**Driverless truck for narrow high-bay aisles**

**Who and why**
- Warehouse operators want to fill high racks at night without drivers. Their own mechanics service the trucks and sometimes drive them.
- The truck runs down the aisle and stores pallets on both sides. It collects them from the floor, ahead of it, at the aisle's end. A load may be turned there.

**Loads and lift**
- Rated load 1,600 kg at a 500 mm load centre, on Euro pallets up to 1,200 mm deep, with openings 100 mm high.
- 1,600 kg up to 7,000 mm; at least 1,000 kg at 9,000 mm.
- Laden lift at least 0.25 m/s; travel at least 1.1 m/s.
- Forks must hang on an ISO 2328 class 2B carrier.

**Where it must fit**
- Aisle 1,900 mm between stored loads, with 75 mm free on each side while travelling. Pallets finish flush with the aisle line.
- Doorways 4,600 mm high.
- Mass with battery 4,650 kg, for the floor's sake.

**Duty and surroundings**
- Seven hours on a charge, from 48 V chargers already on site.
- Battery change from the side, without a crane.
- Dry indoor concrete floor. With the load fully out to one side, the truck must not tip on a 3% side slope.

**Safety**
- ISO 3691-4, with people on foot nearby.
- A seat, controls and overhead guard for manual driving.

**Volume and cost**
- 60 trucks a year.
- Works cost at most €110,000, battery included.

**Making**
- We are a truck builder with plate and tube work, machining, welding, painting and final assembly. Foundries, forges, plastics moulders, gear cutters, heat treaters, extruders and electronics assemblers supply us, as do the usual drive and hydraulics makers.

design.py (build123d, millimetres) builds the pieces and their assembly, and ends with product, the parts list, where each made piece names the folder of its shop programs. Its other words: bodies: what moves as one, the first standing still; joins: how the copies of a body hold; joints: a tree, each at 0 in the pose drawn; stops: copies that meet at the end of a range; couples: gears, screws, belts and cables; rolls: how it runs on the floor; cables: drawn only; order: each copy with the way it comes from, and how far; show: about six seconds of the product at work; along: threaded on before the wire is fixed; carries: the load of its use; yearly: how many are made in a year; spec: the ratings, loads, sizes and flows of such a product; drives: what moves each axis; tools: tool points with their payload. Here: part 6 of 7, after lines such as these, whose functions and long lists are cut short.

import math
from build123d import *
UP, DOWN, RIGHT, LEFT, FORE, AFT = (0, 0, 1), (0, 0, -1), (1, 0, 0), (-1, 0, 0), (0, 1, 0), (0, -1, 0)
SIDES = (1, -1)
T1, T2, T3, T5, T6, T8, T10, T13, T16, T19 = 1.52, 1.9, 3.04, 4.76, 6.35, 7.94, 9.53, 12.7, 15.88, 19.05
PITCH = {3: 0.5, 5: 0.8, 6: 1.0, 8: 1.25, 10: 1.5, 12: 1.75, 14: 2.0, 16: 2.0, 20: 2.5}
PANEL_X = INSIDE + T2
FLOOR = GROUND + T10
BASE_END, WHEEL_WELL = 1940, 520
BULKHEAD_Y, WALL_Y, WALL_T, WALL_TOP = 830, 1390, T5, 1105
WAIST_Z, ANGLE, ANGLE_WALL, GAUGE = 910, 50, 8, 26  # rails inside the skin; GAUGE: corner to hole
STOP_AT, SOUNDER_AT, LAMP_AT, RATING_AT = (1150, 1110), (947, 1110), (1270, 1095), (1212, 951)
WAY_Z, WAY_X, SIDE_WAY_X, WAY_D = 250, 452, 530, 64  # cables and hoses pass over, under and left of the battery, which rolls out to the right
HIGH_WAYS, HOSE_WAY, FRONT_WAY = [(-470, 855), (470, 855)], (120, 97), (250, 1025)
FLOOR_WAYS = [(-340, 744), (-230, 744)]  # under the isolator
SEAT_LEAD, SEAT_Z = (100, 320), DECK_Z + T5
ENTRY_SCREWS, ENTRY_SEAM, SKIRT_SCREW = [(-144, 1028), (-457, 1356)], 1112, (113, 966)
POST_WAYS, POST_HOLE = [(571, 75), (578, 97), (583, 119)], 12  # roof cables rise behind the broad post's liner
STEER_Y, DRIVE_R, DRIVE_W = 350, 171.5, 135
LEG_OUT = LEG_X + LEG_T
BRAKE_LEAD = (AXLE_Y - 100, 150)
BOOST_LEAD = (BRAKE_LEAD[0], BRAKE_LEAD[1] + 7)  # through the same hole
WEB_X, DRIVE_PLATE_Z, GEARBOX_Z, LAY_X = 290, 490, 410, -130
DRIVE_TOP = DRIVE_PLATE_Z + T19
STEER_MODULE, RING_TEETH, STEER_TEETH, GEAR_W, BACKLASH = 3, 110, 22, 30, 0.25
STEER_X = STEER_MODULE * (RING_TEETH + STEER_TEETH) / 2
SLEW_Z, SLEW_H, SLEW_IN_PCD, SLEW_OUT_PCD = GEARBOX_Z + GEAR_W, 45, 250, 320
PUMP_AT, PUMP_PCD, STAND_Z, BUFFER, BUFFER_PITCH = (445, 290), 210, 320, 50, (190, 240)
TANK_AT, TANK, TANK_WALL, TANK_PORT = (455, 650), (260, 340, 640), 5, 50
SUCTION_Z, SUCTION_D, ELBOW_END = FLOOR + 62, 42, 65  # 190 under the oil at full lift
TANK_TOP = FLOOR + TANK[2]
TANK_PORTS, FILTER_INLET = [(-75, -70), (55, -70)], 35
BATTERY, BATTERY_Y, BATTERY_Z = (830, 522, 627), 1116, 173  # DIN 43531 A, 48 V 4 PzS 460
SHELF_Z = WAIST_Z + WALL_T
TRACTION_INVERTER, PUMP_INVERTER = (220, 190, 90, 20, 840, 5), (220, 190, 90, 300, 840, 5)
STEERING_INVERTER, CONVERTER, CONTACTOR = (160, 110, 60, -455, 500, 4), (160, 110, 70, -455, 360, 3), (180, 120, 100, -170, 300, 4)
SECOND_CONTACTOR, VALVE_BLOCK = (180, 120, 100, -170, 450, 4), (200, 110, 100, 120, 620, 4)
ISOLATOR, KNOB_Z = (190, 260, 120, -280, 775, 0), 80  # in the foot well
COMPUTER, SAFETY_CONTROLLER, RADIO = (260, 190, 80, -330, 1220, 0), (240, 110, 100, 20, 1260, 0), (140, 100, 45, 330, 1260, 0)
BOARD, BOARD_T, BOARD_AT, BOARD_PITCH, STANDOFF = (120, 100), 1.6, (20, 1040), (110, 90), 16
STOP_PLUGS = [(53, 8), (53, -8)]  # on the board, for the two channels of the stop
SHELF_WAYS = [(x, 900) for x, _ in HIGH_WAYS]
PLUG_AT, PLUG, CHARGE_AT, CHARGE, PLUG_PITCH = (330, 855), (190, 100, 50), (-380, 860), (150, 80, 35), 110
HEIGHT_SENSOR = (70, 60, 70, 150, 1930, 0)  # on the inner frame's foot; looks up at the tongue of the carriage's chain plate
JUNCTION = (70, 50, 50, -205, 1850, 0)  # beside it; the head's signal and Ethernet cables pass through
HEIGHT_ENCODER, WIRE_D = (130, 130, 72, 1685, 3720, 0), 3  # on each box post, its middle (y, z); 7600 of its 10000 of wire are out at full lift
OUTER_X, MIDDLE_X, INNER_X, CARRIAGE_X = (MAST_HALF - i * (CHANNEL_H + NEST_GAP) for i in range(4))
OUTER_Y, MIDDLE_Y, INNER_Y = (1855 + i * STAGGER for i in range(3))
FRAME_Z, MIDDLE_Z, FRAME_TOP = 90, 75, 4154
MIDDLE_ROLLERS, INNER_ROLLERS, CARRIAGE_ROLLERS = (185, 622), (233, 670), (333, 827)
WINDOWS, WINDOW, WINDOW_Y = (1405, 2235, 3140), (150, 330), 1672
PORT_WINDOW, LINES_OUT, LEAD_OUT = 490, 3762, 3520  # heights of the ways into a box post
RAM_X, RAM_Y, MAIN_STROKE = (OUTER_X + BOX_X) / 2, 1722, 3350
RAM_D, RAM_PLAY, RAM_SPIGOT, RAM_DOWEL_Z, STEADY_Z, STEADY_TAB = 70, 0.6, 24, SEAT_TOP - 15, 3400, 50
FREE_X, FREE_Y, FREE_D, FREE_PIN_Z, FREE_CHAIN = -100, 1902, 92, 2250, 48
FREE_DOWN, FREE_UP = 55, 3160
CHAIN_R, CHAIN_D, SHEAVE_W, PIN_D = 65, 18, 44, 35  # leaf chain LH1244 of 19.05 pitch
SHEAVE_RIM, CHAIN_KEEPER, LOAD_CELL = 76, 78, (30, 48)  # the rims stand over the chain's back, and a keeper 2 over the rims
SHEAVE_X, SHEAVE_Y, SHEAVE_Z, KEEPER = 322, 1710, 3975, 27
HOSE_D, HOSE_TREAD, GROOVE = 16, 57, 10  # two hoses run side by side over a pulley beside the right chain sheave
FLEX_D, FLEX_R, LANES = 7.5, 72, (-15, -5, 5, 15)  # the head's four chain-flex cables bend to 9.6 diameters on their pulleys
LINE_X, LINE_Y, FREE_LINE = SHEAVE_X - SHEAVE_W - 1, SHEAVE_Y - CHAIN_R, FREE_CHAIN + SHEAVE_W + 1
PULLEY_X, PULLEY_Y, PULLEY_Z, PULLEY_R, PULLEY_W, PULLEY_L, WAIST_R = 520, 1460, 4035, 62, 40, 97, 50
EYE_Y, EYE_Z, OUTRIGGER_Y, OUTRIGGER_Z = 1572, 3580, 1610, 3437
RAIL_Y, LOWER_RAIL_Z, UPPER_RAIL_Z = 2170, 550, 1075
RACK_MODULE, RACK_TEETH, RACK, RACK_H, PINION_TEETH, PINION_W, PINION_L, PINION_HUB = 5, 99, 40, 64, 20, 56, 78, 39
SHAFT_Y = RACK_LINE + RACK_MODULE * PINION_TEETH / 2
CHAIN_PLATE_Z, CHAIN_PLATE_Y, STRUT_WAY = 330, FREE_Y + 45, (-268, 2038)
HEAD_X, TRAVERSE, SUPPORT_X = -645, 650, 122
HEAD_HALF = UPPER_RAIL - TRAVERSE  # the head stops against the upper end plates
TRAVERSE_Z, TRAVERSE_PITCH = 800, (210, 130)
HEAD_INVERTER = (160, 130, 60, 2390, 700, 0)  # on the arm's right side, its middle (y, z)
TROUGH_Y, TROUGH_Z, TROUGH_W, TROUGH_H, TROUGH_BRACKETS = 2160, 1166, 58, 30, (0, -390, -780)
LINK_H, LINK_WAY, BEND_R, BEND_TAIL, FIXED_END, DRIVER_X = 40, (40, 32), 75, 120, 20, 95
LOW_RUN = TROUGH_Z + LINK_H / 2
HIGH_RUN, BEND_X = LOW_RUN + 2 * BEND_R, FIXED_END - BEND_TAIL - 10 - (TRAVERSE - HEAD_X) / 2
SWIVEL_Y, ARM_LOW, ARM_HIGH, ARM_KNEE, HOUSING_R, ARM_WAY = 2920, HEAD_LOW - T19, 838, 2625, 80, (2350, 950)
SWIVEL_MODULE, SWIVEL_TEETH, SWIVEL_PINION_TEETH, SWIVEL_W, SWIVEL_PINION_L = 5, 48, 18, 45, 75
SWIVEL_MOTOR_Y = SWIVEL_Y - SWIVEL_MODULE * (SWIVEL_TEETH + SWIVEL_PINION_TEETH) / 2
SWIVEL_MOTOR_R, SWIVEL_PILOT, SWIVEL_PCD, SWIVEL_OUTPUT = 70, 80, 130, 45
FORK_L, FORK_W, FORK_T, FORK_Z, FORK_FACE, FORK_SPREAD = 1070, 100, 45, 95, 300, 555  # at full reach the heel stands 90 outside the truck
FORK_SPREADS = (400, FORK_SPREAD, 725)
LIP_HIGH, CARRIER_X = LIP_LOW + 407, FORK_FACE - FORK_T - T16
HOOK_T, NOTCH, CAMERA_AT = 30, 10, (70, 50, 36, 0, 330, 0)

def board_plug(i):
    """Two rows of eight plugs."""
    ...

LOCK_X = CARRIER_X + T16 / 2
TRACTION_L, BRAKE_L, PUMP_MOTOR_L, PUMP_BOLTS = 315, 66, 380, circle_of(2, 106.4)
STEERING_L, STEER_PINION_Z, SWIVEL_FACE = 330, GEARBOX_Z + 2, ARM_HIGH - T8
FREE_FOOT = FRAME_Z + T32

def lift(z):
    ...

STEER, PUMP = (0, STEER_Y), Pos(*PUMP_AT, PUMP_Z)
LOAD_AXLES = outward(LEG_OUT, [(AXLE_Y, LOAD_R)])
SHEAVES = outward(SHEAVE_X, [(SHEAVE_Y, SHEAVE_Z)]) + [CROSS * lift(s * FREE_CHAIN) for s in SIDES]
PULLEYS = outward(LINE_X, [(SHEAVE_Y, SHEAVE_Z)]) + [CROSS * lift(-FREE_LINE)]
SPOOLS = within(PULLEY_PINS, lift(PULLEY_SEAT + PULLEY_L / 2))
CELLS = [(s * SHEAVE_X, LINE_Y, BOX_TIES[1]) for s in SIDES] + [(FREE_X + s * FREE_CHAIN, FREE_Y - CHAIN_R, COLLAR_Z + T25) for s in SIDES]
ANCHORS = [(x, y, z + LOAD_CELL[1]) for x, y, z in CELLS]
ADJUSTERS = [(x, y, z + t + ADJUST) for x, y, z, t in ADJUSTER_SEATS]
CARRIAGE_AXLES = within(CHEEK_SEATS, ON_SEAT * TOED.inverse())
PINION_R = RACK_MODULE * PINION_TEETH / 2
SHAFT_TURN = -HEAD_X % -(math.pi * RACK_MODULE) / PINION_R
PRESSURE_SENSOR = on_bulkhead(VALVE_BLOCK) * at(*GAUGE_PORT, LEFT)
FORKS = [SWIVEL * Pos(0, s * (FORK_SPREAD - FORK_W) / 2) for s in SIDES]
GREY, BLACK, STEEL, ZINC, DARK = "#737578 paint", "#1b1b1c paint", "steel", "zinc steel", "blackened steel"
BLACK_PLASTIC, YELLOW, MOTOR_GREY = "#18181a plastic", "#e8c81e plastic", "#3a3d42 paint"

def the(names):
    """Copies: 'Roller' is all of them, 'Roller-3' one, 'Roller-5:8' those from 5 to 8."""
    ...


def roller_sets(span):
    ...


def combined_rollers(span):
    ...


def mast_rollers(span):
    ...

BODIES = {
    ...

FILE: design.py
    **{f"fork lock {i}": f"Fork lock screw-{i}" for i in (1, 2)},
    **{f"sheave {i}": f"Chain sheave-{i}, Sheave bush-{i}" for i in range(1, 5)},
    **{f"pulley {i}": name for i, name in enumerate(the("Hose pulley, Cable pulley"), 1)},
    **{f"spool {i}": f"Wire spool-{i}" for i in (1, 2)},
}
OUTER, MIDDLE, INNER = (f"Right {frame} channel, Left {frame} channel" for frame in ("outer", "middle", "inner"))
POSTS = "Broad post, Slim post"


def joined(kind, *pairs):
    """Two lists of copies for each pair; the longer is shared out evenly over the shorter."""
    lists = [(the(a), the(b)) for a, b in pairs]
    return [[a[i * len(a) // n], b[i * len(b) // n], kind] for a, b in lists for n in [max(len(a), len(b))] for i in range(n)]


JOINS = joined(
    "weld",
    ("Base plate", f"Leg plate, Bulkhead, Front wall, Drive web, Sill, Rear cover, Pump stand, {POSTS}"), ("Bulkhead", "Leg plate, Drive web, Waist rail, Ledge-3:4, Dash plate"), ("Front wall", "Leg plate, Waist rail"),
    ("Sill", "Stabiliser lug"), ("Base plate", "Stabiliser lug"), ("Bulkhead, Front wall", "Battery guide"), ("Counterweight", "Base plate, Rear cover"), ("Side panel, Vented panel", "Panel hook"),
    ("Axle beam", "Leg plate, Scanner shelf"), ("Leg plate", "Stub axle"), ("Leg plate", "Wheel guard"), ("Wheel guard", "Guard cap"), ("Rear cover", f"Deck skirt, Ledge-1, Bumper arm, {POSTS}"), ("Deck skirt", "Ledge-2"),
    (POSTS, "Waist rail"), (POSTS, "Roof rail"), (POSTS, "Broad liner, Slim liner"), (POSTS, "Rear header"), (POSTS, "Side header"), ("Roof rail", "Side header"), ("Slim liner", "Post lug"), ("Slim post", "Post tab"), ("Liner cap", "Broad liner, Broad post"),
    ("Grab rail", "Slim post, Roof rail-2"), ("Dash plate", "Waist rail-2"), ("Bumper deck", "Bumper rim"), ("Entry panel", "Entry shield"), ("Roof", "Roof ear, Roof rib, Roof fascia"),
    *((OUTER, piece) for piece in ("Ram seat", "Post web", "Closing strip", "Guard strip", "Crane lug", "Post cap")),
    *((web, piece) for web in ("Post web", "Inner web") for piece in ("Ram seat", "Rear post", "Ram steady", "Post cap", "Box tie-1", "Box tie-2")),
    ("Ram seat", "Rear post"), ("Inner web", "Closing strip"), ("Inner web-1", "Rear tie"), ("Inner web-2", "Rear tie"), ("Centre post", "Rear tie, Box tie-1, Switch pad"), ("Upper centre post", "Box tie"),
    ("Post web, Inner web", "Brace wedge"), ("Brace", "Brace wedge"), ("Box tie-2", "Outer chain lug"), ("Post web", "Cable eye"), ("Outrigger foot", "Post web-2, Outrigger"),
    (MIDDLE, "Middle face bar"), (MIDDLE, "Middle back bar"), *(("Middle back bar", f"Tie foot-{i}:{i + 1}") for i in (1, 3, 5, 7)), ("Middle back bar", "Crown foot"), (INNER, "Inner face bar"), (INNER, "Ram foot"),
    ("Middle tie", "Tie foot"), ("Middle tie-3", "Magnet vane"), ("Crown", f"{MIDDLE}, Middle back bar, Crown foot, Sheave cheek, Chain keeper, Pulley bracket"), ("Pulley bracket", "Pulley pin"), (MIDDLE, "Mast pivot-1:4"),
    *((channel, "Inner foot tie, Inner tie, Inner top tie") for channel in INNER.split(", ")), ("Inner foot tie", "Inner chain lug, Ram foot"), ("Inner tie-2", "Ram collar"), (INNER, "Mast pivot-5:8"), ("Cross head", "Cross keeper"),
    ("Carriage cheek", "Cheek rib-1:2"), ("Carriage cheek", "Cheek rib-3:4"), ("Cheek gusset", "Cheek rib-1:2"), ("Cheek strut", "Cheek rib-3:4"),
    ("Carriage cheek", "Axle rib"), ("Cheek rib-3:4", "Axle rib"), ("Carriage apron", "Carriage cheek, Chain plate, Rail stiffener"),
    ("Carriage cheek", "Cheek gusset"), ("Chain plate", "Cheek gusset"), ("Cheek strut", "Carriage cheek, Carriage web"), ("Lower end plate", "Lower rail"), ("Lower end plate", "Rail stiffener"), ("Trough bracket", "Upper rail"), ("Trough bracket", "Trough"),
    ("Carriage cheek", "Chain plate"), ("Carriage cheek", "Carriage web"), ("Carriage cheek", "Upper rail"), ("Rail stiffener", "Carriage cheek, Carriage web, Lower rail"), ("Carriage web", "Upper rail"), ("Cable rail", "Upper rail"),
    ("Carriage cheek", "Mast pivot-9:12"), ("Head back", "Head plate, Shaft shelf, Arm side, Roller pivot-3:4"), ("Head plate", "Combined pivot, Roller pivot-1:2"), ("Head plate-2", "Chain driver"), ("Arm side", "Swivel stop"), ("Arm side", "Arm top"), ("Arm side", "Arm floor"),
    ("Swivel housing", "Arm side, Arm top"), ("Gear guard", "Guard skirt"), ("Guard skirt", "Guard floor"), ("Carrier back", "Carrier lug, Lower lug, Carrier face"),
) + joined(
    "press",
    ("Stub axle", "Bearing cone-1:4"), ("Wheel hub", "Bearing cup-1:4"), ("Wheel hub", "Shaft seal-1:2"), ("Swivel housing", "Bearing cup-5:6, Shaft seal-3:4"), ("Chain sheave", "Sheave bush"),
    ("Shaft shelf", "Shaft bush"), ("Traverse shaft", "Traverse pinion"), ("Control shelf", "Standoff"), ("Lower rail, Upper rail", "Rack dowel"),
    ("Drive plate", "Ring dowel-2, Motor dowel-2, Steering dowel-2"), ("Slewing outer ring, Traction motor, Steering motor", "Ring dowel-1, Motor dowel-1, Steering dowel-1"),
    ("Ram seat", "Ram dowel"), ("Carrier lug", "Gear dowel"), ("Swivel gear", "Gear dowel"),
) + joined(
    "glue", ("Sill", "Side strip"), ("Bumper rim", "Bumper trim"), ("Marker lamp", "Marker lens"),
    ("Wheel hub", "Load tyre"),  # a wheel maker casts the tread onto the primed hub
) + joined(
    "rests", ("Base plate", "Tank"), ("Battery", "Battery track"),
) + joined(
    "clamp", ("Traverse sleeve", "Traverse shaft"),
) + joined(
    "snap", ("Pinion circlip, Swivel circlip", "Steering shaft, Swivel shaft"), ("Pin circlip-1:2", "Pulley pin"), ("Pin circlip-3:4", "Cross pin"), ("Grommet-1:2", "Rear cover"), ("Grommet-3", "Scanner shelf"), ("Post grommet", "Liner cap"),
    ("Bulkhead grommet-1:5", "Bulkhead"), ("Bulkhead grommet-6", "Cheek strut"), ("Arm grommet", "Arm side-1"), ("Way grommet-1:4", "Front wall"), ("Way grommet-5:6", "Control shelf"), ("Way grommet-7:8", "Cab liner"), ("Return filter, Breather, Suction strainer", "Tank"),
)


# ------------------------------------------------------------------ motion

def hinge(name, on, moves, place, axis, span=None):
    return {"name": name, "type": "hinge", "on": on, "moves": moves, "at": [*place], "axis": [*axis], **({"range": span} if span else {})}


def slide(name, on, moves, place, axis, span):
    return hinge(name, on, moves, place, axis, span) | {"type": "slide"}


def couple(follows, drive, ratio, between, **kind):
    return {"follows": follows, "drive": drive, "ratio": ratio, "between": the(between), **kind}


FREE_RANGE, TRAVERSE_RANGE = [-FREE_DOWN / 2, FREE_UP / 2], [-TRAVERSE - HEAD_X, TRAVERSE - HEAD_X]
FORK_RANGE = [(spread - FORK_SPREAD) / 2 for spread in FORK_SPREADS[::2]]
UNLOCK, UNSCREW = (360 * math.ceil(rise / PITCH[12]) for rise in (NOTCH, NOTCH + HOOK_T))  # degrees that lift a lock screw out of its notch, and off its thread
JOINTS = [
    hinge("steering", "chassis", "steered gearbox", (*STEER, SLEW_Z + SLEW_H / 2), UP, [-90, 90]),
    hinge("steering pinion", "chassis", "steering pinion", (STEER_X, STEER_Y, DRIVE_TOP), UP),
    hinge("traction", "steered gearbox", "drive wheel", (LAY_X, STEER_Y, DRIVE_R), LEFT),
    hinge("layshaft", "steered gearbox", "layshaft", (LAY_X, STEER_Y, 320), UP),
    hinge("traction rotor", "chassis", "traction rotor", (*STEER, DRIVE_TOP + TRACTION_L / 2), UP),
    *(hinge(f"{side} wheel", "chassis", f"{side} wheel", (axle * lift(120)).position, LEFT) for side, axle in zip(("right", "left"), LOAD_AXLES)),
    slide("main lift", "chassis", "middle frame", (0, OUTER_Y, FRAME_Z), UP, [0, MAIN_STROKE]),
    slide("inner frame", "middle frame", "inner frame", (0, MIDDLE_Y, FRAME_Z), UP, [0, MAIN_STROKE]),
    slide("free lift", "inner frame", "cross head", (FREE_X, FREE_Y, FREE_PIN_Z), UP, FREE_RANGE),
    slide("carriage", "inner frame", "carriage", (0, INNER_Y, CARRIAGE_ROLLERS[0]), UP, [-FREE_DOWN, FREE_UP]),
    slide("traverse", "carriage", "head", (HEAD_X, RAIL_Y, TRAVERSE_Z), RIGHT, TRAVERSE_RANGE),
    slide("chain bend", "carriage", "chain bend", (BEND_X, TROUGH_Y, LOW_RUN), RIGHT, [end / 2 for end in TRAVERSE_RANGE]) | {"lifts_off": True},
    hinge("traverse shaft", "head", "traverse shaft", (HEAD_X, SHAFT_Y, TRAVERSE_Z), UP),
    hinge("swivel", "head", "fork carrier", (HEAD_X, SWIVEL_Y, (ARM_LOW + ARM_HIGH) / 2), UP, [0, 180]),
    hinge("swivel pinion", "head", "swivel pinion", (HEAD_X, SWIVEL_MOTOR_Y, SWIVEL_FACE), UP),
    *(slide(f"fork {i}", "fork carrier", f"fork {i}", (place * Pos(LOCK_X, 0, LIP_HIGH)).position, (0, s, 0), FORK_RANGE) | {"after": {f"fork lock {i}": UNLOCK}, "holds_by": the(f"Fork lock screw-{i}, Carrier face")}
      for i, place, s in zip((1, 2), FORKS, SIDES)),
    *(hinge(f"fork lock {i}", f"fork {i}", f"fork lock {i}", (place * Pos(LOCK_X, 0, LIP_HIGH + HOOK_T / 2)).position, UP, [0, UNSCREW]) | {"type": "screw", "pitch": PITCH[12], "comes_out": True} for i, place in enumerate(FORKS, 1)),
    *(hinge(f"sheave {i}", "middle frame" if i < 3 else "cross head", f"sheave {i}", place.position, RIGHT) for i, place in enumerate(SHEAVES, 1)),
    *(hinge(f"pulley {i}", "middle frame" if i < 3 else "cross head", f"pulley {i}", place.position, RIGHT) for i, place in enumerate(PULLEYS, 1)),
    *(hinge(f"spool {i}", "middle frame", f"spool {i}", place.position, RIGHT) for i, place in enumerate(SPOOLS, 1)),
]
COUPLES = [
    couple("steering pinion", "steering", -RING_TEETH / STEER_TEETH, "Steering pinion, Ring gear"),
    couple("layshaft", "traction", 5, "Gearbox layshaft, Gearbox output", unit=True),
    couple("traction rotor", "layshaft", -4, "Gearbox input, Gearbox layshaft", unit=True),
    {"follows": "inner frame", "drive": "main lift", "ratio": 1, "cable": True},
    {"follows": "carriage", "drive": "free lift", "ratio": 2, "cable": True},
    {"follows": "chain bend", "drive": "traverse", "ratio": 0.5, "cable": True},
    couple("traverse shaft", "traverse", -math.degrees(1 / PINION_R), "Traverse pinion-1, Rack-1"),
    couple("swivel pinion", "swivel", -SWIVEL_TEETH / SWIVEL_PINION_TEETH, "Swivel pinion, Swivel gear"),
]
STOPS = [{"joint": joint, "at": end, "between": the(between)} for joint, end, between in [
    ("main lift", 0, "Main rod-1, Main ram-1"), ("main lift", MAIN_STROKE, "Main rod-1, Main ram-1"), ("free lift", FREE_RANGE[0], "Free rod, Free ram"), ("free lift", FREE_RANGE[1], "Free rod, Free ram"),
    ("traverse", TRAVERSE_RANGE[0], "Head back, Upper end plate-2"), ("traverse", TRAVERSE_RANGE[1], "Head back, Upper end plate-1"), ("swivel", 0, "Carrier back, Swivel stop"), ("swivel", 180, "Carrier back, Swivel stop"),
    *((f"fork {i}", end, f"Fork-{i}, Fork stop-{2 * i - 1 + k}") for i in (1, 2) for k, end in enumerate(FORK_RANGE)),
]]
DRIVES = [
    {"joint": "traction", "by": the("Traction motor, Traction rotor"), "rated": 870, "peak": 1900, "speed": 434, "brake": True, "with": "steering"},
    {"joint": "steering", "by": the("Steering motor, Steering shaft"), "rated": 450, "peak": 900, "speed": 70, "brake": False},
    # Rams: rated at 150 bar, peak at the relief's 170. One main ram is named for the pair, and the load-holding check is their brake
    {"joint": "main lift", "by": the("Main ram-1, Main rod-1"), "rated": 73000, "peak": 83000, "speed": 160, "brake": True},
    {"joint": "free lift", "by": the("Free ram, Free rod"), "rated": 75000, "peak": 85000, "speed": 160, "brake": True},
    {"joint": "traverse", "by": the("Traverse motor, Traverse sleeve"), "rated": 5000, "peak": 9000, "speed": 200, "brake": True},
    {"joint": "swivel", "by": the("Swivel motor, Swivel shaft"), "rated": 1800, "peak": 3500, "speed": 15, "brake": True},
]


# ------------------------------------------------------------------ order of assembly

def put(way, travel, *lots):
    """One step for each lot of copies."""
    return [{"put": [lot] if lot[0] == "@" else the(lot), "from": [*way], "travel": travel} for lot in lots]


def each(way, travel, names):
    return put(way, travel, *the(names))


def from_sides(travel, *lots, way=1):
    """The first half of each lot from the right, the rest from the left."""
    halves = [(found[:len(found) // 2], found[len(found) // 2:]) for found in map(the, lots)]
    return [{"put": lot, "from": [s * way, 0, 0], "travel": travel} for both in halves for s, lot in zip(SIDES, both)]


def led(lot, *path):
    return [{"put": [lot] if lot[0] == "@" else the(lot), "path": [[*move] for move in path]}]


def group(name, first, *steps):
    return [{"group": name, "steps": [{"put": the(first)}, *(s for step in steps for s in step)]}]


def rollers_on(way, *sets):
    return put(way, 50, *sets)


def mast_rollers_on(first):
    return [step for i in range(4) for step in rollers_on(LEFT if i > 1 else RIGHT, mast_rollers(first + i))]


def threaded_rows():
    """Each axle takes its three rollers at the bench."""
    rollers = lambda row: (f"Thrust roller-{3 * row - k}" for k in (2, 1, 0))
    axles = [(axle, AFT) for axle in the("Head axle, Thrust axle")] + [(axle, tuple(Plane(place).z_dir)) for axle, place in zip(the("Carriage axle"), CARRIAGE_AXLES)]
    return [step for row, (axle, way) in enumerate(axles, 1) for step in group(f"thrust row {row}", axle, put(way, 120, *rollers(row)))]


def rows_on(first, count, screws, way=1):
    """Rows of thrust rollers with their shims, from outside or, with way -1, from inside; the screws come from outside."""
    rows = [step for i in range(count) for step in put((way if i < count / 2 else -way, 0, 0), 60, f"@thrust row {first + i}")]
    return from_sides(40, f"Thrust shim-{2 * first - 1}:{2 * (first + count - 1)}", way=way) + rows + from_sides(60, screws)


def adjusters(first):
    return put(UP, 160, f"Adjuster nut-{first}:{first + 1}", f"Chain adjuster-{first}:{first + 1}") + put(DOWN, 80, f"Adjuster nut-{first + 4}:{first + 5}")


def side_panel(i, way, sheet, *more):
    back, name = (-way[0], 0, 0), f"side panel {i}"
    units = [s for unit, parts in (("stop", "Stop guard-{0}, Stop button-{0}"), ("lamp", "Marker lamp-{0}, Marker lens-{0}")) for s in put(way, 70, parts.format(i))]
    return group(name, sheet, put(back, 60, f"Panel hook-{i}"), units, put(way, 40, f"Sounder-{i}"), put(back, 70, f"Panel nut-{3 * i - 2}:{3 * i}"), *more) + led("@" + name, (0, 0, 12), (200 * way[0], 0, 0))


def load_wheel(i, way):
    back, name = (-way[0], 0, 0), f"wheel {i}"
    return (put(way, 250, f"Wheel brake-{i}") + put(back, 70, f"Brake screw-{2 * i - 1}:{2 * i}")
            + group(name, f"Wheel hub-{i}", put(back, 200, f"Load tyre-{i}", f"Bearing cup-{2 * i - 1}, Bearing cone-{2 * i - 1}", f"Shaft seal-{i}"))
            + put(way, 250, "@" + name, f"Bearing cup-{2 * i}, Bearing cone-{2 * i}", f"Lock nut-{i}", f"Hub cap-{i}", f"Hub cap screw-{3 * i - 2}:{3 * i}"))


STEER_KEY_WAY, SHAFT_KEY_WAY, CLAMP_WAY = ((math.cos(a), math.sin(a), 0) for a in (math.pi / STEER_TEETH, SHAFT_TURN, SHAFT_TURN - math.pi / 2))
ORDER = [
    {"put": the("Base plate")},
    *put(UP, 1200, "Bulkhead", "Drive web", "Leg plate", "Front wall", "Battery guide", "Pump stand"), *put(FORE, 500, "Axle beam", "Scanner shelf"),
    *from_sides(250, "Stub axle", "Wheel guard", "Guard cap", "Sill", "Stabiliser lug", "Waist rail"),
    *put(AFT, 200, "Counterweight", "Rear cover"), *put((1, -1, 0), 300, "Broad post"), *put((-1, -1, 0), 300, "Slim post"),
    *put(UP, 1600, "Ledge-1, Ledge-3:4", "Deck skirt", "Ledge-2", "Broad liner, Slim liner", "Liner cap", "Rear header"), *put(RIGHT, 200, "Post lug", "Grab rail"), *put(LEFT, 40, "Post tab"), *put(UP, 200, "Roof rail"), *from_sides(100, "Side header"),
    *led("Dash plate", (0, 0, 320), (200, 0, 0), (0, 0, 1200)), *put(AFT, 200, "Bumper arm", "Grommet-1:2"),
    *put(AFT, 40, "Bulkhead grommet-1:5"), *put(FORE, 40, "Way grommet-1:4", "Grommet-3"), *put(UP, 40, "Post grommet"),
    *load_wheel(1, RIGHT), *load_wheel(2, LEFT),
    *group("front scanner", "Scanner-3, Scanner cap-3"), *put(UP, 300, "@front scanner"), *put(DOWN, 40, "Scanner screw-5:6"),

    *group("tank", "Tank", put(AFT, 200, "Suction strainer")), *led("@tank", (0, 0, 120), (450, 0, 0)), *led("Tank strap", (0, 0, 62), (250, 0, 0)), *put(AFT, 40, "Strap screw"),
    *led("Contactor, Second contactor, Valve block, Traction inverter, Pump inverter", (0, -130, 0), (0, 0, 2000)), *led("Servo inverter, Converter", (0, -130, 0), (-400, 0, 0)),
    *each(AFT, 130, "Unit screw-1:14"), *put(LEFT, 80, "Pressure sensor"),
    *put(UP, 300, "Rubber mount"), *put(DOWN, 40, "Mount nut"),
    *group("pump", "Pump plate", put(UP, 200, "Pump motor, Gear pump", "Pump motor screw"), put(DOWN, 300, "Pump screw")), *led("@pump", (0, 0, 280), (-45, 0, 0), (0, 0, 1900)), *led("Mount screw", (0, 0, 420), (-60, 0, 0), (0, 0, 1500)),
    *put(UP, 600, "Return filter, Breather"),
    *group("traction motor", "Traction motor, Traction rotor, Traction brake, Traction encoder", put(RIGHT, 30, "Drive key-2"), put(DOWN, 60, "Gearbox input", "Input screw")),
    *group("drive unit", "Gearbox case, Gearbox layshaft, Gearbox output", put(RIGHT, 300, "Drive wheel", "Wheel bolt"),
           put(UP, 150, "Ring gear", "Slewing outer ring, Slewing inner ring", "Inner ring screw", "Drive plate", "Ring dowel", "Outer ring screw", "Steering motor, Steering shaft, Steering encoder", "Steering dowel", "Steering motor screw", "Steering switch"),
           put(STEER_KEY_WAY, 200, "Drive key-1"), put(DOWN, 60, "Steering pinion", "Pinion circlip"),
           put(FORE, 260, "Steering guard-1", "Steering guard screw-1:2"), put(AFT, 260, "Steering guard-2", "Steering guard screw-3:4"), put(UP, 200, "@traction motor", "Motor dowel", "Traction motor screw")),
    *put(UP, 2200, "@drive unit"), *put(UP, 60, "Drive plate screw"),
    *put(FORE, 60, "Horn"), *put(AFT, 60, "Trim screw-2", "Rear button, Rear button lens"), *put(FORE, 60, "Panel nut-10"),
    *group("cab", "Cab liner", put(UP, 60, "Foot button", "Pedal", "Way grommet-7:8"), put(DOWN, 40, "Panel nut-7:9")),
    *led("@cab", (0, 0, 620), (0, 1100, 0)), *put(UP, 40, "Cab screw-1:8"), *led("Isolator, Isolator knob", (0, -30, 0), (0, 0, 900)), *put(AFT, 40, "Isolator screw"),
    *group("entry", "Entry panel", put(FORE, 20, "Entry shield")), *put(AFT, 60, "@entry", "Trim screw-1, Entry screw"), *put(FORE, 30, "Trim nut"),
    *put(UP, 500, "Battery track", "Track screw", "Battery stop-2", "Battery stop screw-3:4"), *put(UP, 40, "Hook screw"),
    *put(FORE, 80, "Battery plug", "Plug screw", "Charge socket", "Socket screw"),
    *group("controls", "Control shelf", put(DOWN, 30, "Standoff"), put(UP, 60, "Way grommet-5:6", "Computer, Safety controller, Radio", "Unit screw-15:20", "Interface board", "Board screw")),
    *led("@controls", (0, 0, 210), (0, 150, 0), (0, 0, 400)), *put(UP, 40, "Shelf screw"),
    *led("Lid", (0, 0, 2), (0, 140, 0), (0, 0, 400)), *put(UP, 40, "Cover screw-6:7"), *put(FORE, 30, "Cover screw-8:9"),
    *put(RIGHT, 30, "Spacer post-1:3"), *put(RIGHT, 125, "Dash", "Cover washer-1:3", "Cover screw-1:3"), *put(UP, 200, "Spacer post-4:5"), *put(DOWN, 30, "Spacer nut"), *put(UP, 200, "Armrest", "Cover washer-4:5", "Cover screw-4:5"),
    *group("pod", "Pod arm", put(UP, 60, "Steering pod"), put(RIGHT, 30, "Pendant"), put(DOWN, 30, "Pod screw-3:4")), *led("@pod", (110, 0, 0), (0, 0, 1200)), *led("Pod screw-1:2", (150, 0, 0), (0, 200, 0), (0, 0, 1200)),

    *group("outer frame", "Rear tie-1", from_sides(150, "Inner web"), put(AFT, 100, "Rear tie-2:3", "Box tie"), put(FORE, 300, "Centre post", "Upper centre post"), put(DOWN, 60, "Outer chain lug"),
           from_sides(150, "Ram seat", "Rear post", "Closing strip", "Ram steady", "Post web"), put(FORE, 300, OUTER), put(UP, 200, "Post cap"),
           from_sides(100, "Guard strip", "Crane lug", "Cable eye"), put(LEFT, 100, "Outrigger foot", "Outrigger"), put(AFT, 200, "Brace wedge", "Brace"), put(RIGHT, 40, "Switch pad", "Mast switch", "Switch bolt"),
           from_sides(80, "Height encoder", "Encoder screw"), put(UP, 100, "Slack chain sensor-1:2", "Chain anchor-1:2"), put(UP, 3800, "Main ram-1, Main rod-1", "Main ram-2, Main rod-2"), from_sides(100, "Ram dowel", way=-1)),
    *threaded_rows(),
    *group("inner frame", "Inner foot tie", put(FORE, 200, INNER, "Ram foot", "Inner face bar"), put(AFT, 100, "Inner tie", "Inner top tie", "Inner chain lug"), put(UP, 100, "Ram collar"),
           mast_rollers_on(5), rows_on(7, 2, "Thrust axle screw-5:8"), put(UP, 100, "Slack chain sensor-3:4", "Chain anchor-3:4", "Height sensor", "Sensor screw-1:2", "Junction box", "Junction screw"), adjusters(1), put(UP, 2200, "Free ram, Free rod")),
    *[step for i in range(1, 5) for step in group(f"sheave {i}", f"Chain sheave-{i}", put(RIGHT, 60, f"Sheave bush-{i}"))],
    *group("middle frame", "Crown", put(FORE, 200, MIDDLE, "Middle face bar"), put(DOWN, 200, "Middle back bar", "Sheave cheek", "Chain keeper", "Crown foot"), put(AFT, 150, "Tie foot", "Middle tie", "Magnet vane"), from_sides(60, "Pulley bracket", "Pulley pin"),
           mast_rollers_on(1), rows_on(5, 2, "Thrust axle screw-1:4"), rows_on(3, 2, "Head axle screw-5:8", -1), put(LEFT, 40, "Switch magnet", "Magnet screw"), from_sides(150, "Wire spool", "Pin circlip-1:2"),
           put(DOWN, 200, "@sheave 1", "@sheave 2", "Hose pulley", "Cable pulley-1"), from_sides(140, "Sheave pin", "Keeper screw", way=-1), put(DOWN, 4100, "@inner frame")),
    *put(UP, 900, "@outer frame"), *(step for i, s in enumerate(SIDES, 1) for step in led(f"Mast shim-{i}", (0, 0, 650), (100 * s, 0, 0))), *from_sides(60, "Mast bolt", "Channel bolt"),
    *put(UP, 4100, "@middle frame"), *put(UP, 100, "Rod screw", "Thrust shim-1:4", "@thrust row 1", "@thrust row 2"), *from_sides(60, "Head axle screw-1:4"),
    *group("fork carrier", "Carrier back", put(LEFT, 100, "Carrier lug", "Lower lug"), put(RIGHT, 100, "Carrier face", "Pallet camera", "Sensor screw-3:4"), put(FORE, 250, "Fork-1"), put(AFT, 250, "Fork-2"),
           put(UP, 60, "Fork lock screw"), put(RIGHT, 30, "Fork stop")),
    *group("gear guard", "Gear guard", put(DOWN, 100, "Guard skirt", "Guard floor")),
    *group("head", "Head back", put(AFT, 200, "Head plate", "Shaft shelf"), put(FORE, 200, "Arm side"), put(UP, 500, "Swivel housing", "Arm top", "Chain driver"), put(DOWN, 100, "Arm floor"), put(RIGHT, 450, "Swivel stop", "Arm grommet", "Head inverter", "Head inverter screw"),
           put(DOWN, 50, "Shaft bush-1"), put(UP, 50, "Shaft bush-2"), put(AFT, 400, "Traverse motor, Traverse sleeve", "Traverse motor screw"), put(UP, 620, "Traverse shaft"),
           put(SHAFT_KEY_WAY, 15, "Shaft key-1:2"), put([-c for c in SHAFT_KEY_WAY], 15, "Shaft key-3:4"), put(DOWN, 170, "Traverse pinion-1"), put(UP, 170, "Traverse pinion-2"), put(CLAMP_WAY, 80, "Clamp screw"),
           put(AFT, 200, "Right pinion guard, Left pinion guard"), from_sides(20, "Pinion guard screw"),
           *(led(unit(i), (0, 0, 21 * up), (200 * s, 0, 0)) for unit, up in ((combined_rollers, 1), (roller_sets, -1)) for i, s in enumerate(SIDES, 1)), rollers_on(AFT, roller_sets(3), roller_sets(4)),
           put(DOWN, 450, "Swivel motor, Swivel shaft", "Bearing cup-5, Bearing cone-5", "Shaft seal-3"), put(UP, 80, "Swivel motor screw", "Bearing cup-6, Bearing cone-6", "Shaft seal-4", "Seal ring"),
           put(RIGHT, 300, "@fork carrier", "Swivel key"), put(DOWN, 550, "Setting sleeve", "Swivel pin"),
           put(UP, 120, "Swivel gear", "Lock nut-3", "Gear dowel", "Gear screw", "Swivel pinion", "Swivel circlip", "@gear guard", "Guard screw"), put(LEFT, 60, "Chain end-2"), put(UP, 30, "Chain end screw-3:4")),
    *group("carriage", "Carriage web", from_sides(100, "Carriage cheek"), put(FORE, 200, "Rail stiffener", "Upper rail, Lower rail"), put(AFT, 200, "Chain plate", "Cheek gusset", "Cheek strut", "Cheek rib", "Axle rib", "Cable rail", "Trough bracket"),
           put(FORE, 200, "Carriage apron"), put(UP, 60, "Trough"), from_sides(60, "Lower end plate"), mast_rollers_on(9), rows_on(9, 4, "Thrust axle screw-9:16"), adjusters(3), put(UP, 40, "Bulkhead grommet-6"),
           put(LEFT, 1700, "@head"), led("Rack-1", (0, 0, RACK_H), (1700, 0, 0)), led("Rack-2", (0, 0, -RACK_H), (1700, 0, 0)), put(UP, 90, "Rack dowel-1:2", "Rack screw-1:11"), put(DOWN, 90, "Rack dowel-3:4", "Rack screw-12:22"),
           from_sides(60, "Upper end plate", "End plate screw"), put(UP, 60, "Chain end-1", "Chain bend"), put(FORE, 30, "Chain end screw-1:2")),
    *put(UP, 4000, "@carriage"), *from_sides(60, "Overrun stop", "Overrun screw", way=-1),
    *group("cross head", "Cross head", put(UP, 40, "Cross keeper"), put(RIGHT, 200, "Cross pin", "@sheave 3", "Pin circlip-3"), put(LEFT, 200, "@sheave 4", "Cable pulley-2", "Pin circlip-4")), *put(UP, 2000, "@cross head"),

    *put(RIGHT, 1200, "Battery"), *put(RIGHT, 250, "Battery stop-1"), *put(UP, 40, "Battery stop screw-1:2"),
    *side_panel(1, RIGHT, "Side panel", put(RIGHT, 20, "Rating plate", "Rating screw"), put(LEFT, 20, "Rating nut")), *side_panel(2, LEFT, "Vented panel"), *from_sides(40, "Panel screw"), *from_sides(80, "Side strip", "Side block", "Block bolt"),
    *(step for i in (1, 2) for step in group(f"stabiliser {i}", f"Stabiliser foot-{i}", put(UP, 60, f"Stabiliser nut-{i}")) + put(DOWN, 60, f"@stabiliser {i}")),
    *group("bumper", "Bumper deck", put(AFT, 100, "Bumper rim"), put(UP, 60, "Bumper trim", "Scanner-1, Scanner cap-1", "Scanner-2, Scanner cap-2", "Aerial", "Deck buffer"), put(DOWN, 40, "Scanner screw-1:4", "Panel nut-11")),
    *put(AFT, 450, "@bumper"), *put(UP, 40, "Bumper screw"),
    *group("roof", "Roof", put(DOWN, 60, "Roof ear", "Roof rib", "Roof fascia")), *put(UP, 100, "@roof", "Sensor plate", "Roof screw", "Roof antenna", "Roof dome"), *put(DOWN, 40, "Panel nut-12", "Ear buffer"),
    *group("lidar", "Lidar bracket", put(UP, 60, "Lidar, Lidar window"), put(DOWN, 40, "Scanner screw-7:8"), put(AFT, 60, "Roof camera"), put(FORE, 60, "Panel nut-13")), *put(AFT, 200, "@lidar", "Bracket screw"),
    *group("seat", "Seat plate", put(UP, 60, "Seat cushion, Seat backrest, Seat shell"), put(DOWN, 40, "Cab screw-9:12")), *led("@seat", (0, 0, 105), (0, -800, 0)), *led("Hatch screw", (0, 0, 700), (0, -800, 0)),
]


# ------------------------------------------------------------------ chains, hoses and harness
# Supply and drivers
#   48 V 460 Ah battery -> 640 A plug -> isolator, in the foot well behind the bulkhead -> 630 A fuse and second contactor -> contactor, both two-pole and
#   800 A (2 x 120 mm2) -> traction and pump inverters, by a 40 A fuse the servo inverter, and by a 63 A fuse the head inverter; driving and lifting at
#   rated power draw 515 A, and 810 A for seconds
#   the converter, by a 10 A fuse, hangs before both contactors; the charge socket, by a 160 A fuse (2 x 50 mm2), on the isolator
#   24 V 12.5 A from the converter -> interface board -> coils and lamps, and by 4 A fuses computer, safety controller and radio, which feed their sensors
#   traction motor 330 A peak: traction inverter, 3 x 50 mm2; its brake: interface board; its encoder: that inverter and the safety controller
#   pump motor 480 A peak: pump inverter, 3 x 70 mm2; lift, lower and select valve coils: interface board
#   steering motor 30 A peak: servo inverter; its safety encoder and the straight-ahead switch: safety controller
#   traverse motor 55 A peak and swivel motor 40 A peak, with brakes and absolute encoders: head inverter, on the arm. Four chain-flex cables of 7.5 run over
#   the mast to it: two single cores of 10 mm2, a signal cable (CAN, safe torque off, the inner frame's load cells) and Ethernet with 24 V
#   pallet camera and height sensor, which reads the free lift: computer, by that Ethernet cable and the junction box on the inner frame's foot
#   load wheel brakes, horn, sounders, marker lamps: interface board, which the computer commands by CAN
#   stop buttons, scanners, seat, pedal, foot buttons, mast switch, both height encoders, pressure sensor, the four load cells and the charge socket's pilot:
#   safety controller. The height sensor and the head's encoders reach it through the computer, by a safe protocol
#   lidar, roof camera, pod and inverters: computer, by Ethernet and CAN; aerials: radio
#   a cable of 8 or less has two cores or more, but for the head's two; the 48 V leads are single
#   ties and clips hold the fixed runs every 300 and beside each grommet, and are left out
# Stop, in two channels that are read back (ISO 3691-4, PL d)
#   The safety controller drives each contactor by a cable of its own, with the mirror contact; it gives safe torque off to all four inverters; and its two
#   relays, in series and each by a cable of its own, feed the board's rail for brakes and valves, which it reads behind each relay
#   A button or scanner ramps the drives down; at standstill, or at once if the encoders see the ramp missed, all of these open and the brakes close
#   It switches the scanners' fields by speed and steering angle, ends the lowering when a chain goes slack, and bars driving while the truck charges
# Load chart, which the safety controller holds, weighing each load by the chains' load cells
#   1600 kg to 7900 of lift and 1100 kg above. At full side reach, with the mast's sway and a load 1000 high, the drive wheel stays down to a tilt
#   of 1.5 %; then a stabiliser lands, the load moves 65 at most, and the truck stands to 4 %
#   The main lift runs only with the forks to one side, and they swivel only at standstill with the mast switch closed. Above 500 of lift, or with the
#   forks ahead, the truck creeps at 0.3 m/s, and never with both: laden, it then bears 8 % g or more forward, and the load wheels' brakes give 6.2 % at most
# Oil: 48 l/min from a tank of 51 l; suction DN32 at 1 m/s, pressure and return DN12, each main ram DN10, and the free ram two DN10 side by side

def course(body, d, corners):
    """Points along straight runs, with each corner rounded to 3.4 diameters."""
    points = [Vector(p) for p in corners]
    ways = [(b - a).normalized() for a, b in zip(points, points[1:])]
    marks = [(points[0], ways[0])]
    for p, a, b in zip(points[1:], ways, ways[1:]):
        back = 3.4 * d * math.tan(math.radians(a.get_angle(b) / 2))
        marks += [(p - a * back, a), (p + b * back, b)] * (back > 0.5)
    return [[body, [round(c, 2) for c in p], [round(c, 4) for c in way]] for p, way in marks + [(points[-1], ways[-1])]]


def cable(d, *corners, finish="black rubber", body="chassis"):
    return {"d": d, "finish": finish, "through": course(body, d, corners)}


def over(body, x, y, z, r):
    """Up the rear of a sheave, over it and down its front."""
    return [[body, [x, y - r, z], [*UP]], [body, [x, y, z + r], [*FORE]], [body, [x, y + r, z], [*DOWN]]]


def chain(fixed, rider, moved, start, end, z):
    ends = [[body, [x, y, foot + 38], [*way]] for body, (x, y, foot), way in ((fixed, start, UP), (moved, end, DOWN))]
    return {"d": CHAIN_D, "finish": DARK, "through": [ends[0], *over(rider, start[0], start[1] + CHAIN_R, z, CHAIN_R), ends[1]]}


def terminal(unit, i, out=0):
    """A terminal of a unit on the bulkhead, and a point that far behind it."""
    w, long, h, x, z, count = unit
    p = (x + (i - (count - 1) / 2) * w / (count + 0.5), BULKHEAD_Y - h - 12, z + long / 4)
    return [p, (p[0], p[1] - out, p[2])]


def socket(unit, i):
    """A plug in the rear face of a unit on the shelf, sixteen to a row, and the rise behind it."""
    (w, long, h, x, y, _), (row, place) = unit, divmod(i, 16)
    p = (x - w / 2 + 14 + 14 * place, y - long / 2, SHELF_Z + h - 18 - 30 * row)
    return [p, *((p[0], p[1] - 45 - 15 * row, z) for z in (p[2], 1060 + 4 * place))]


def output(i):
    """A plug of the interface board: 16 and 18 are the two stop contacts, 1 reads them back, 17 is CAN."""
    x, y = (a + b for a, b in zip(BOARD_AT, {16: STOP_PLUGS[0], 17: (-54, 0), 18: STOP_PLUGS[1]}.get(i, board_plug(i))))
    return [(x, y, WAIST_Z + STANDOFF + BOARD_T + 12), (x, y, 1040 + 4 * i)]


def down_way(s, i, z):
    """Through the shelf beside the battery, in the i-th place of the bundle, and on down to z."""
    x, y = s * SHELF_WAYS[1][0] + 11 * (i % 4 - 1.5), SHELF_WAYS[1][1] + 11 * (i // 4 - 1.5)
    return [(x, y, 1050 + 3 * i), (x, y, z)]


def high_way(s, i):
    fall = down_way(s, i, HIGH_WAYS[1][1] - 11 * (i // 4 - 1.5))
    return fall + [(fall[1][0], 690, fall[1][2])]


def low_way(i, j, way=WAY_X):
    x, z = -way + 10 * (j - 1.5), WAY_Z - 16
    return down_way(-1, i, 700) + [(x, 900, z), (x, 690, z)]


def front_way(s, j):
    """Over the shelf and out through the front wall, in the j-th place."""
    x, z = s * FRONT_WAY[0] + 12 * (j % 4 - 1.5), FRONT_WAY[1] - 12 * (j // 4)
    return [(x, 1320, z + 12), (x, 1440 + 12 * j, z)]


def floor_run(s, j, *corners):
    """Down the front wall and forward under the mast's ties."""
    way, z = front_way(s, j), FLOOR + 8 + 7 * (j // 4)
    return way + [(*way[-1][:2], z), (way[-1][0], BASE_END - 20, z), *corners]

def up_post(i, *corners):
    x, y = POST_WAYS[i]
    return [(470 + 11 * i, y, 800), (x, y, 800), (x, y, 2090), *corners]


def up_mast(s, u, d, r, corners, spot):
    """Upright at spot (x, y), into a box post by its port window, up it, and over a pulley, u outside its middle, to the inner frame."""
    x, post, low, high = s * (LINE_X + u), s * (RAM_X + u), PORT_WINDOW + 12 - 1.2 * u, LINES_OUT + 1.2 * u
    rise = [(*spot, low), (spot[0], LINE_Y, low), (post, LINE_Y, low), (post, LINE_Y, high), (x, SHEAVE_Y - r, high), (x, SHEAVE_Y - r, high + 70)]
    return course("chassis", d, corners + rise) + over("middle frame", x, SHEAVE_Y, SHEAVE_Z, r), (x, SHEAVE_Y + r)


def free_hose(k):
    through, fall = up_mast(1, k * GROOVE, HOSE_D, HOSE_TREAD + HOSE_D / 2, under_battery(k, 1), (215 + 10 * k, 1490))
    x, y, z = 50 + 10 * k, FREE_Y + 10 * k, 255 - 10 * k
    foot = [(*fall, 400), (*fall, z), (x, fall[1], z), (x, y - 5, z), (x - 50, y, FREE_FOOT + 15), (FREE_X + FREE_D / 2 - 1, y, FREE_FOOT + 15)]
    return {"d": HOSE_D, "finish": "black rubber", "through": through + course("inner frame", HOSE_D, foot)}


def head_line(u, start, spot, *end, boxed=False):
    """In lane u over the mast and the cross head, up the carriage, round the energy chain and down beside the arm; end: its corners on the head.
    A boxed line is two cables, which meet in the junction box."""
    through, fall = up_mast(-1, u, FLEX_D, FLEX_R, start, spot)
    x, y, low, foot = FREE_X - FREE_LINE - u, TROUGH_Y + u, 265 - 1.2 * u, 400 + u
    rise, turn, side = (STRUT_WAY[0], STRUT_WAY[1] + u), (FIXED_END + 115 + u, STRUT_WAY[1] + u), HEAD_X + HEAD_HALF - 30 - u
    down, leave, inlet, top, legs = [(*fall, 400), (*fall, low)], (x, FREE_Y - FLEX_R), (x - 18, JUNCTION[4] + 10), FREE_FOOT + JUNCTION[2], []
    if boxed:
        legs.append(through + course("inner frame", FLEX_D, [*down, (*inlet, low), (*inlet, top)]))
        through = course("inner frame", FLEX_D, [(*leave, top), (*leave, 400)])
    else:
        through += course("inner frame", FLEX_D, [*down, (*leave, low), (*leave, 400)])
    through += over("cross head", x, FREE_Y, FREE_PIN_Z, FLEX_R)
    through += course("carriage", FLEX_D, [(x, FREE_Y + FLEX_R, 500), (x, FREE_Y + FLEX_R, foot), (*rise, foot), (*rise, 1010), (*turn, 1085), (*turn, LOW_RUN), (turn[0], y, LOW_RUN), (FIXED_END, y, LOW_RUN)])
    through += [["chain bend", [BEND_X + dx, y, z], [*way]] for dx, z, way in ((0, LOW_RUN, LEFT), (-BEND_R, LOW_RUN + BEND_R, UP), (0, HIGH_RUN, RIGHT))]
    through += course("head", FLEX_D, [(HEAD_X + DRIVER_X - LINK_H / 2, y, HIGH_RUN), (side, y, HIGH_RUN), (side, end[0][1], HIGH_RUN), (side, *end[0][1:]), *end[1:]])
    return [{"d": FLEX_D, "finish": "black rubber", "through": leg} for leg in (*legs, through)]


def head_plug(y, z):
    """From z down to a plug in the head inverter's top, y from its middle."""
    _, long, h, middle, level, _ = HEAD_INVERTER
    return [(HEAD_X + HOUSING_R + T8 + h - 22, middle + y, height) for height in (z, level + long / 2)]


def power_line(i):
    x = -WAY_X + 10 * i - 5
    start = [*terminal(CONTACTOR, 2 + i, 30), (terminal(CONTACTOR, 2 + i)[0][0], 688, WAY_Z + 21), (x, 688, WAY_Z + 21), (x, 1470, WAY_Z + 21)]
    drop = head_plug(60 - 15 * i, 830)
    return head_line(LANES[i], start, (-215 + 10 * i, 1490), (0, drop[0][1], 1000), *drop)


def signal_line():
    start, drop = socket(SAFETY_CONTROLLER, 28) + front_way(-1, 5), head_plug(30, 830)
    return head_line(LANES[2], start, start[-1][:2], (0, drop[0][1], 1000), *drop, boxed=True)


def data_line():
    start = socket(COMPUTER, 0) + front_way(-1, 2)
    x, y, z, down = HEAD_X + 20, ARM_WAY[0], ARM_WAY[1] + 12, SWIVEL_MOTOR_Y - 92
    line = head_line(LANES[3], start, start[-1][:2], (0, y, z), (x, y, z), (x, 2540, 860), (x, 2560, 660), (x, down, 660), (x, down, 430), (x, SWIVEL_Y - 140, 400), boxed=True)
    line[-1]["through"] += course("fork carrier", FLEX_D, [(HEAD_X, SWIVEL_Y, 380), (HEAD_X, SWIVEL_Y, CAMERA_AT[4]), (HEAD_X + CARRIER_X + T16, SWIVEL_Y, CAMERA_AT[4])])
    return line


def chain_run(*ends):
    return {"d": 30, "finish": BLACK_PLASTIC, "through": [[body, [x, TROUGH_Y, z], [*way]] for body, x, z, way in ends]}


def encoder_wire(s):
    """From the encoder over the spool to the eye; it pays out as far as the inner frame rises."""
    x, (_, long, h, y, z, _) = s * (PULLEY_X + PULLEY_L / 2), HEIGHT_ENCODER
    outlet, eye = Vector(s * (OUTER_X + h - 10), y, z + long / 2), Vector(s * (OUTER_X + 58), EYE_Y - T10 / 2, EYE_Z - 20)
    spool = over("middle frame", x, PULLEY_Y, PULLEY_Z, WAIST_R + WIRE_D / 2)
    ends = [["chassis", [*p], [*(way * (Vector(*mark[1]) - p).normalized())]] for p, mark, way in ((eye, spool[0], 1), (outlet, spool[2], -1))]
    return {"d": WIRE_D, "finish": "black rubber", "through": [ends[0], *spool, ends[1]]}


def under_battery(i, j):
    """From the valve block and under the battery to the mast; four hoses pass the ways two by two."""
    x, z, y = HOSE_WAY[0] + 8.5 * i, HOSE_WAY[1] + 8.5 * j, 770 + 10 * j
    return [(x, y, VALVE_BLOCK[4] - VALVE_BLOCK[1] / 2), (x, y, z), (x, 1470 - 10 * j, z), (x, 1470 - 10 * j, 300)]


RED = "#b02018 rubber"
POLES = ("black rubber", RED)
CELL_TOP, PLUG_Y, SWITCH_FOOT = BATTERY_Z + BATTERY[2] - 12, BULKHEAD_Y + T13 + PLUG[2], ISOLATOR[4] - ISOLATOR[1] / 2
(IN_X, IN_Y), (OUT_X, OUT_Y) = FLOOR_WAYS
JUNCTION_SIDE = JUNCTION[3] + JUNCTION[0] / 2
RETURN_AT, SENSOR_Z = (TANK_AT[0] + TANK_PORTS[0][0] - 44, TANK_AT[1] + TANK_PORTS[0][1], TANK_TOP + FILTER_INLET), [z + 20 for *_, z in CELLS]
CABLES = [
    *(chain("chassis", "middle frame", "inner frame", ANCHORS[i], ADJUSTERS[i], SHEAVE_Z) for i in (0, 1)),
    *(chain("inner frame", "cross head", "carriage", ANCHORS[i], ADJUSTERS[i], FREE_PIN_Z) for i in (2, 3)),
    chain_run(("carriage", FIXED_END, LOW_RUN, LEFT), ("chain bend", BEND_X + BEND_TAIL, LOW_RUN, LEFT)),
    chain_run(("chain bend", BEND_X, HIGH_RUN, RIGHT), ("head", HEAD_X + DRIVER_X - LINK_H / 2, HIGH_RUN, RIGHT)),
    *(encoder_wire(s) for s in SIDES),
    # Hoses: suction, pressure, return, main rams, free ram
    cable(SUCTION_D, (PUMP_AT[0], TANK_AT[1] - TANK[1] / 2 - 22, SUCTION_Z), (PUMP_AT[0], PUMP_AT[1] + ELBOW_END, SUCTION_Z)),
    cable(20, (PUMP_AT[0] - 42, PUMP_AT[1], 280), (268, PUMP_AT[1], 280), (268, 640, 280), *terminal(VALVE_BLOCK, 3, 78)[::-1]),
    cable(20, *terminal(VALVE_BLOCK, 2, 90), (220, *RETURN_AT[1:]), RETURN_AT),
    *(cable(HOSE_D, *under_battery(s, -1), (s * 260, 1490, 440), (s * 260, 1615, 440), (s * RAM_X, 1615, 440), (s * RAM_X, RAM_Y - RAM_D / 2, 440)) for s in SIDES),
    *(free_hose(k) for k in SIDES),
    # 48 V
    *(cable(20, (x, 1323, CELL_TOP), (x, 1323, 868), (PLUG_AT[0] + x / 12, 1030, 868), (PLUG_AT[0] + x / 12, PLUG_Y, 868), finish=finish) for x, finish in zip((-300, 300), POLES)),
    *(cable(20, (PLUG_AT[0] - PLUG[0] / 2, 870, z), (100, 870, z), (0, 920, z), (x, 920, z), (x, 920, WAY_Z + 2), (x, 650, WAY_Z + 2), (IN_X + u, 650, 420), (IN_X + u, IN_Y + 10, 540), (IN_X + u, IN_Y + 10, SWITCH_FOOT), finish=finish)
      for x, z, u, finish in zip((-441, -463), (828, 882), (11, -11), POLES)),
    *(cable(14, (CHARGE_AT[0], WALL_Y + WALL_T - 12, z), (CHARGE_AT[0], 1250, z), (u - SIDE_WAY_X, 1100, z - 40), (u - SIDE_WAY_X, 1100, WAY_Z + 8), (u - SIDE_WAY_X, 600, WAY_Z + 8), (IN_X + u, 600, 440),
            (IN_X + u, IN_Y - 12, 590), (IN_X + u, IN_Y - 12, SWITCH_FOOT), finish=finish) for z, u, finish in zip((848, 872), (8, -8), POLES)),
    *(cable(20, (OUT_X + u, OUT_Y, SWITCH_FOOT), (OUT_X + u, OUT_Y, SECOND_CONTACTOR[4] + SECOND_CONTACTOR[1] / 2), finish=finish) for u, finish in zip((-11, 11), POLES)),
    *(cable(20, *terminal(SECOND_CONTACTOR, i, 75), *terminal(CONTACTOR, i, 75)[::-1], finish=finish) for i, finish in enumerate(POLES)),
    *(cable(14, *terminal(CONTACTOR, 2 + i, 60), (-70 + 30 * i, 660, 540), *terminal(TRACTION_INVERTER, i, 60)[::-1], finish=finish) for i, finish in enumerate(POLES)),
    *(cable(14, *terminal(CONTACTOR, 2 + i, 90), (230 + 30 * i, 615, 600), *terminal(PUMP_INVERTER, i, 60)[::-1], finish=finish) for i, finish in enumerate(POLES)),
    *(cable(7, *(start := terminal(source, 2 + i, out)), (*start[1][:2], z + 10 * i), (-385, start[1][1], z + 10 * i), *terminal(unit, first + i, 75)[::-1], finish=finish)
      for source, out, z, unit, first in ((CONTACTOR, 45, 595, STEERING_INVERTER, 2), (SECOND_CONTACTOR, 28, 570, CONVERTER, 1)) for i, finish in enumerate(POLES)),
    *(cable(12, *terminal(TRACTION_INVERTER, 2 + i, 120), (25 * i - 25, 560, 720), (25 * i - 25, STEER_Y + (94 if i == 1 else 91), 720), finish="#e06a1c rubber") for i in range(3)),
    *(cable(14, *terminal(PUMP_INVERTER, 2 + i, 260), (PUMP_AT[0] - 25 + 25 * i, 450, 665), (PUMP_AT[0] - 25 + 25 * i, PUMP_AT[1] + (94 if i == 1 else 91), 665), finish="#e06a1c rubber") for i in range(3)),
    cable(10, *terminal(STEERING_INVERTER, 1, 150), (STEER_X - 40, 560, 560), (STEER_X, 500, 760), (STEER_X, STEER_Y + 43, 760)),
    *power_line(0),
    *power_line(1),
    cable(10, *head_plug(-50, 940)[::-1], (HEAD_X, ARM_WAY[0] - 10, 940), (HEAD_X, ARM_WAY[0] - 10, TRAVERSE_Z + 50), body="head"),
    cable(10, *head_plug(-30, 940)[::-1], (HEAD_X - 25, ARM_WAY[0] + 10, 940), (HEAD_X - 25, 2540, 860), (HEAD_X - 25, 2560, 680), (HEAD_X, 2630, 680), (HEAD_X, SWIVEL_MOTOR_Y - SWIVEL_MOTOR_R, 680), body="head"),
    # 24 V and signals
    *signal_line(),
    *data_line(),
    cable(6, (JUNCTION_SIDE, 1842, 160), (HEIGHT_SENSOR[3], 1842, 160), (HEIGHT_SENSOR[3], HEIGHT_SENSOR[4] - 30, 160), body="inner frame"),
    cable(5, (JUNCTION_SIDE, 1834, 148), (-140, 1834, 148), (-10, 1828, 148), (-10, 1828, 2040), (-10, CELLS[2][1], SENSOR_Z[2]), (CELLS[2][0] + LOAD_CELL[0] / 2, CELLS[2][1], SENSOR_Z[2]), body="inner frame"),
    cable(5, *((x + s * LOAD_CELL[0] / 2, y, SENSOR_Z[2]) for s, (x, y, _) in zip((-1, 1), CELLS[2:])), body="inner frame"),
    *(cable(5, *socket(SAFETY_CONTROLLER, 26 + (s < 0)), *front_way(s, 4), (s * 300, 1520, WINDOWS[0] - 30), (s * 300, 1660, WINDOWS[0] - 30), (s * (RAM_X - 25), 1660, WINDOWS[0] - 30), (s * (RAM_X - 25), 1655, LINES_OUT + 38),
            (s * 375, 1655, LINES_OUT + 38), (s * 375, LINE_Y, SENSOR_Z[0]), (s * (SHEAVE_X + LOAD_CELL[0] / 2), LINE_Y, SENSOR_Z[0])) for s in SIDES),
    *(cable(5, *socket(SAFETY_CONTROLLER, 13 + (s < 0)), *front_way(s, 2 + s), (s * 300, 1500, WINDOWS[0]), (s * 300, 1665, WINDOWS[0]), (s * (RAM_X + 25), 1665, WINDOWS[0]), (s * (RAM_X + 25), 1665, LEAD_OUT),
            (s * (OUTER_X + 30), 1665, LEAD_OUT), (s * (OUTER_X + 30), 1680, 3600), (s * (OUTER_X + 30), 1680, HEIGHT_ENCODER[4] - HEIGHT_ENCODER[1] / 2)) for s in SIDES),
    cable(5, *socket(SAFETY_CONTROLLER, 12), *high_way(1, 12), (300, 650, 770), (0, 640, 720), (-90, 640, 650), (-90, *tuple(PRESSURE_SENSOR.position)[1:]), tuple((PRESSURE_SENSOR * lift(60)).position)),
    cable(5, *socket(SAFETY_CONTROLLER, 15), *front_way(-1, 3), (CHARGE_AT[0], 1415, 980), (CHARGE_AT[0], 1415, CHARGE_AT[1] + CHARGE[1] / 2)),
    cable(8, *output(15), *low_way(0, 0), *terminal(CONVERTER, 0, 58)[::-1]),
    *(cable(6, *socket(SAFETY_CONTROLLER, plug), *way, (-120, 690, WAY_Z - 16), (x, 690, unit[4] - 25), (x, BULKHEAD_Y - unit[2], unit[4] - 25))
      for plug, way, x, unit in ((18, low_way(1, 1), -120, CONTACTOR), (19, low_way(6, 2, SIDE_WAY_X), -92, SECOND_CONTACTOR))),
    *(cable(6, *output(i), *high_way(1, way), (290, 665, 735), (x, 660, 595), (x, BULKHEAD_Y - VALVE_BLOCK[2], 595)) for i, way, x in ((2, 0, 60), (0, 9, 120), (7, 10, 180))),
    *(cable(d, *output(i), *socket(SAFETY_CONTROLLER, plug)[::-1]) for d, i, plug in ((8, 16, 10), (8, 18, 16), (5, 1, 17))),
    cable(6, *output(17), *socket(COMPUTER, 12)[::-1]),
    cable(5, *socket(SAFETY_CONTROLLER, 11), *high_way(1, 11), (300, SEAT_LEAD[1], 970), (*SEAT_LEAD, 970), (*SEAT_LEAD, SEAT_Z)),
    cable(6, *output(3), *high_way(1, 1), (300, 560, 930), (0, 500, 930), (0, 480, 865), (0, STEER_Y + 82, 865)),
    cable(6, *output(4), *high_way(1, 2), (400, 200, 966), (SKIRT_SCREW[0], 120, 966), (SKIRT_SCREW[0], 2 * T5 + 44, 966)),
    *(cable(6, *output(5 + (s < 0)), *floor_run(s, 0, (s * 270, 2020, FLOOR + 12), (s * 440, *BRAKE_LEAD), (s * LEG_OUT, *BRAKE_LEAD))) for s in SIDES),
    # The safety controller boosts the wheel brakes only with the load low and to one side; at height their springs brake alone
    *(cable(6, *socket(SAFETY_CONTROLLER, 21 + (s < 0)), *floor_run(s, 5 + (s < 0), (s * 270, 2020, FLOOR + 19), (s * 440, *BOOST_LEAD), (s * LEG_OUT, *BOOST_LEAD))) for s in SIDES),
    *(cable(5, *output(8 + 2 * k + (s < 0)), (s * 480, y, z), (s * (PANEL_X - 22), y, z)) for k, (y, z) in enumerate((SOUNDER_AT, LAMP_AT)) for s in SIDES),

    *(cable(8, *output(12 + k), *socket(unit, i)[::-1]) for k, (unit, i) in enumerate(((COMPUTER, 15), (SAFETY_CONTROLLER, 0), (RADIO, 0)))),
    cable(6, *socket(COMPUTER, 14), *socket(RADIO, 1)[::-1]),
    cable(6, *socket(COMPUTER, 13), *socket(SAFETY_CONTROLLER, 1)[::-1]),
    *(cable(6, *socket(SAFETY_CONTROLLER, 2 + (s < 0)), (s * 460, *STOP_AT), (s * (PANEL_X - 50), *STOP_AT)) for s in SIDES),
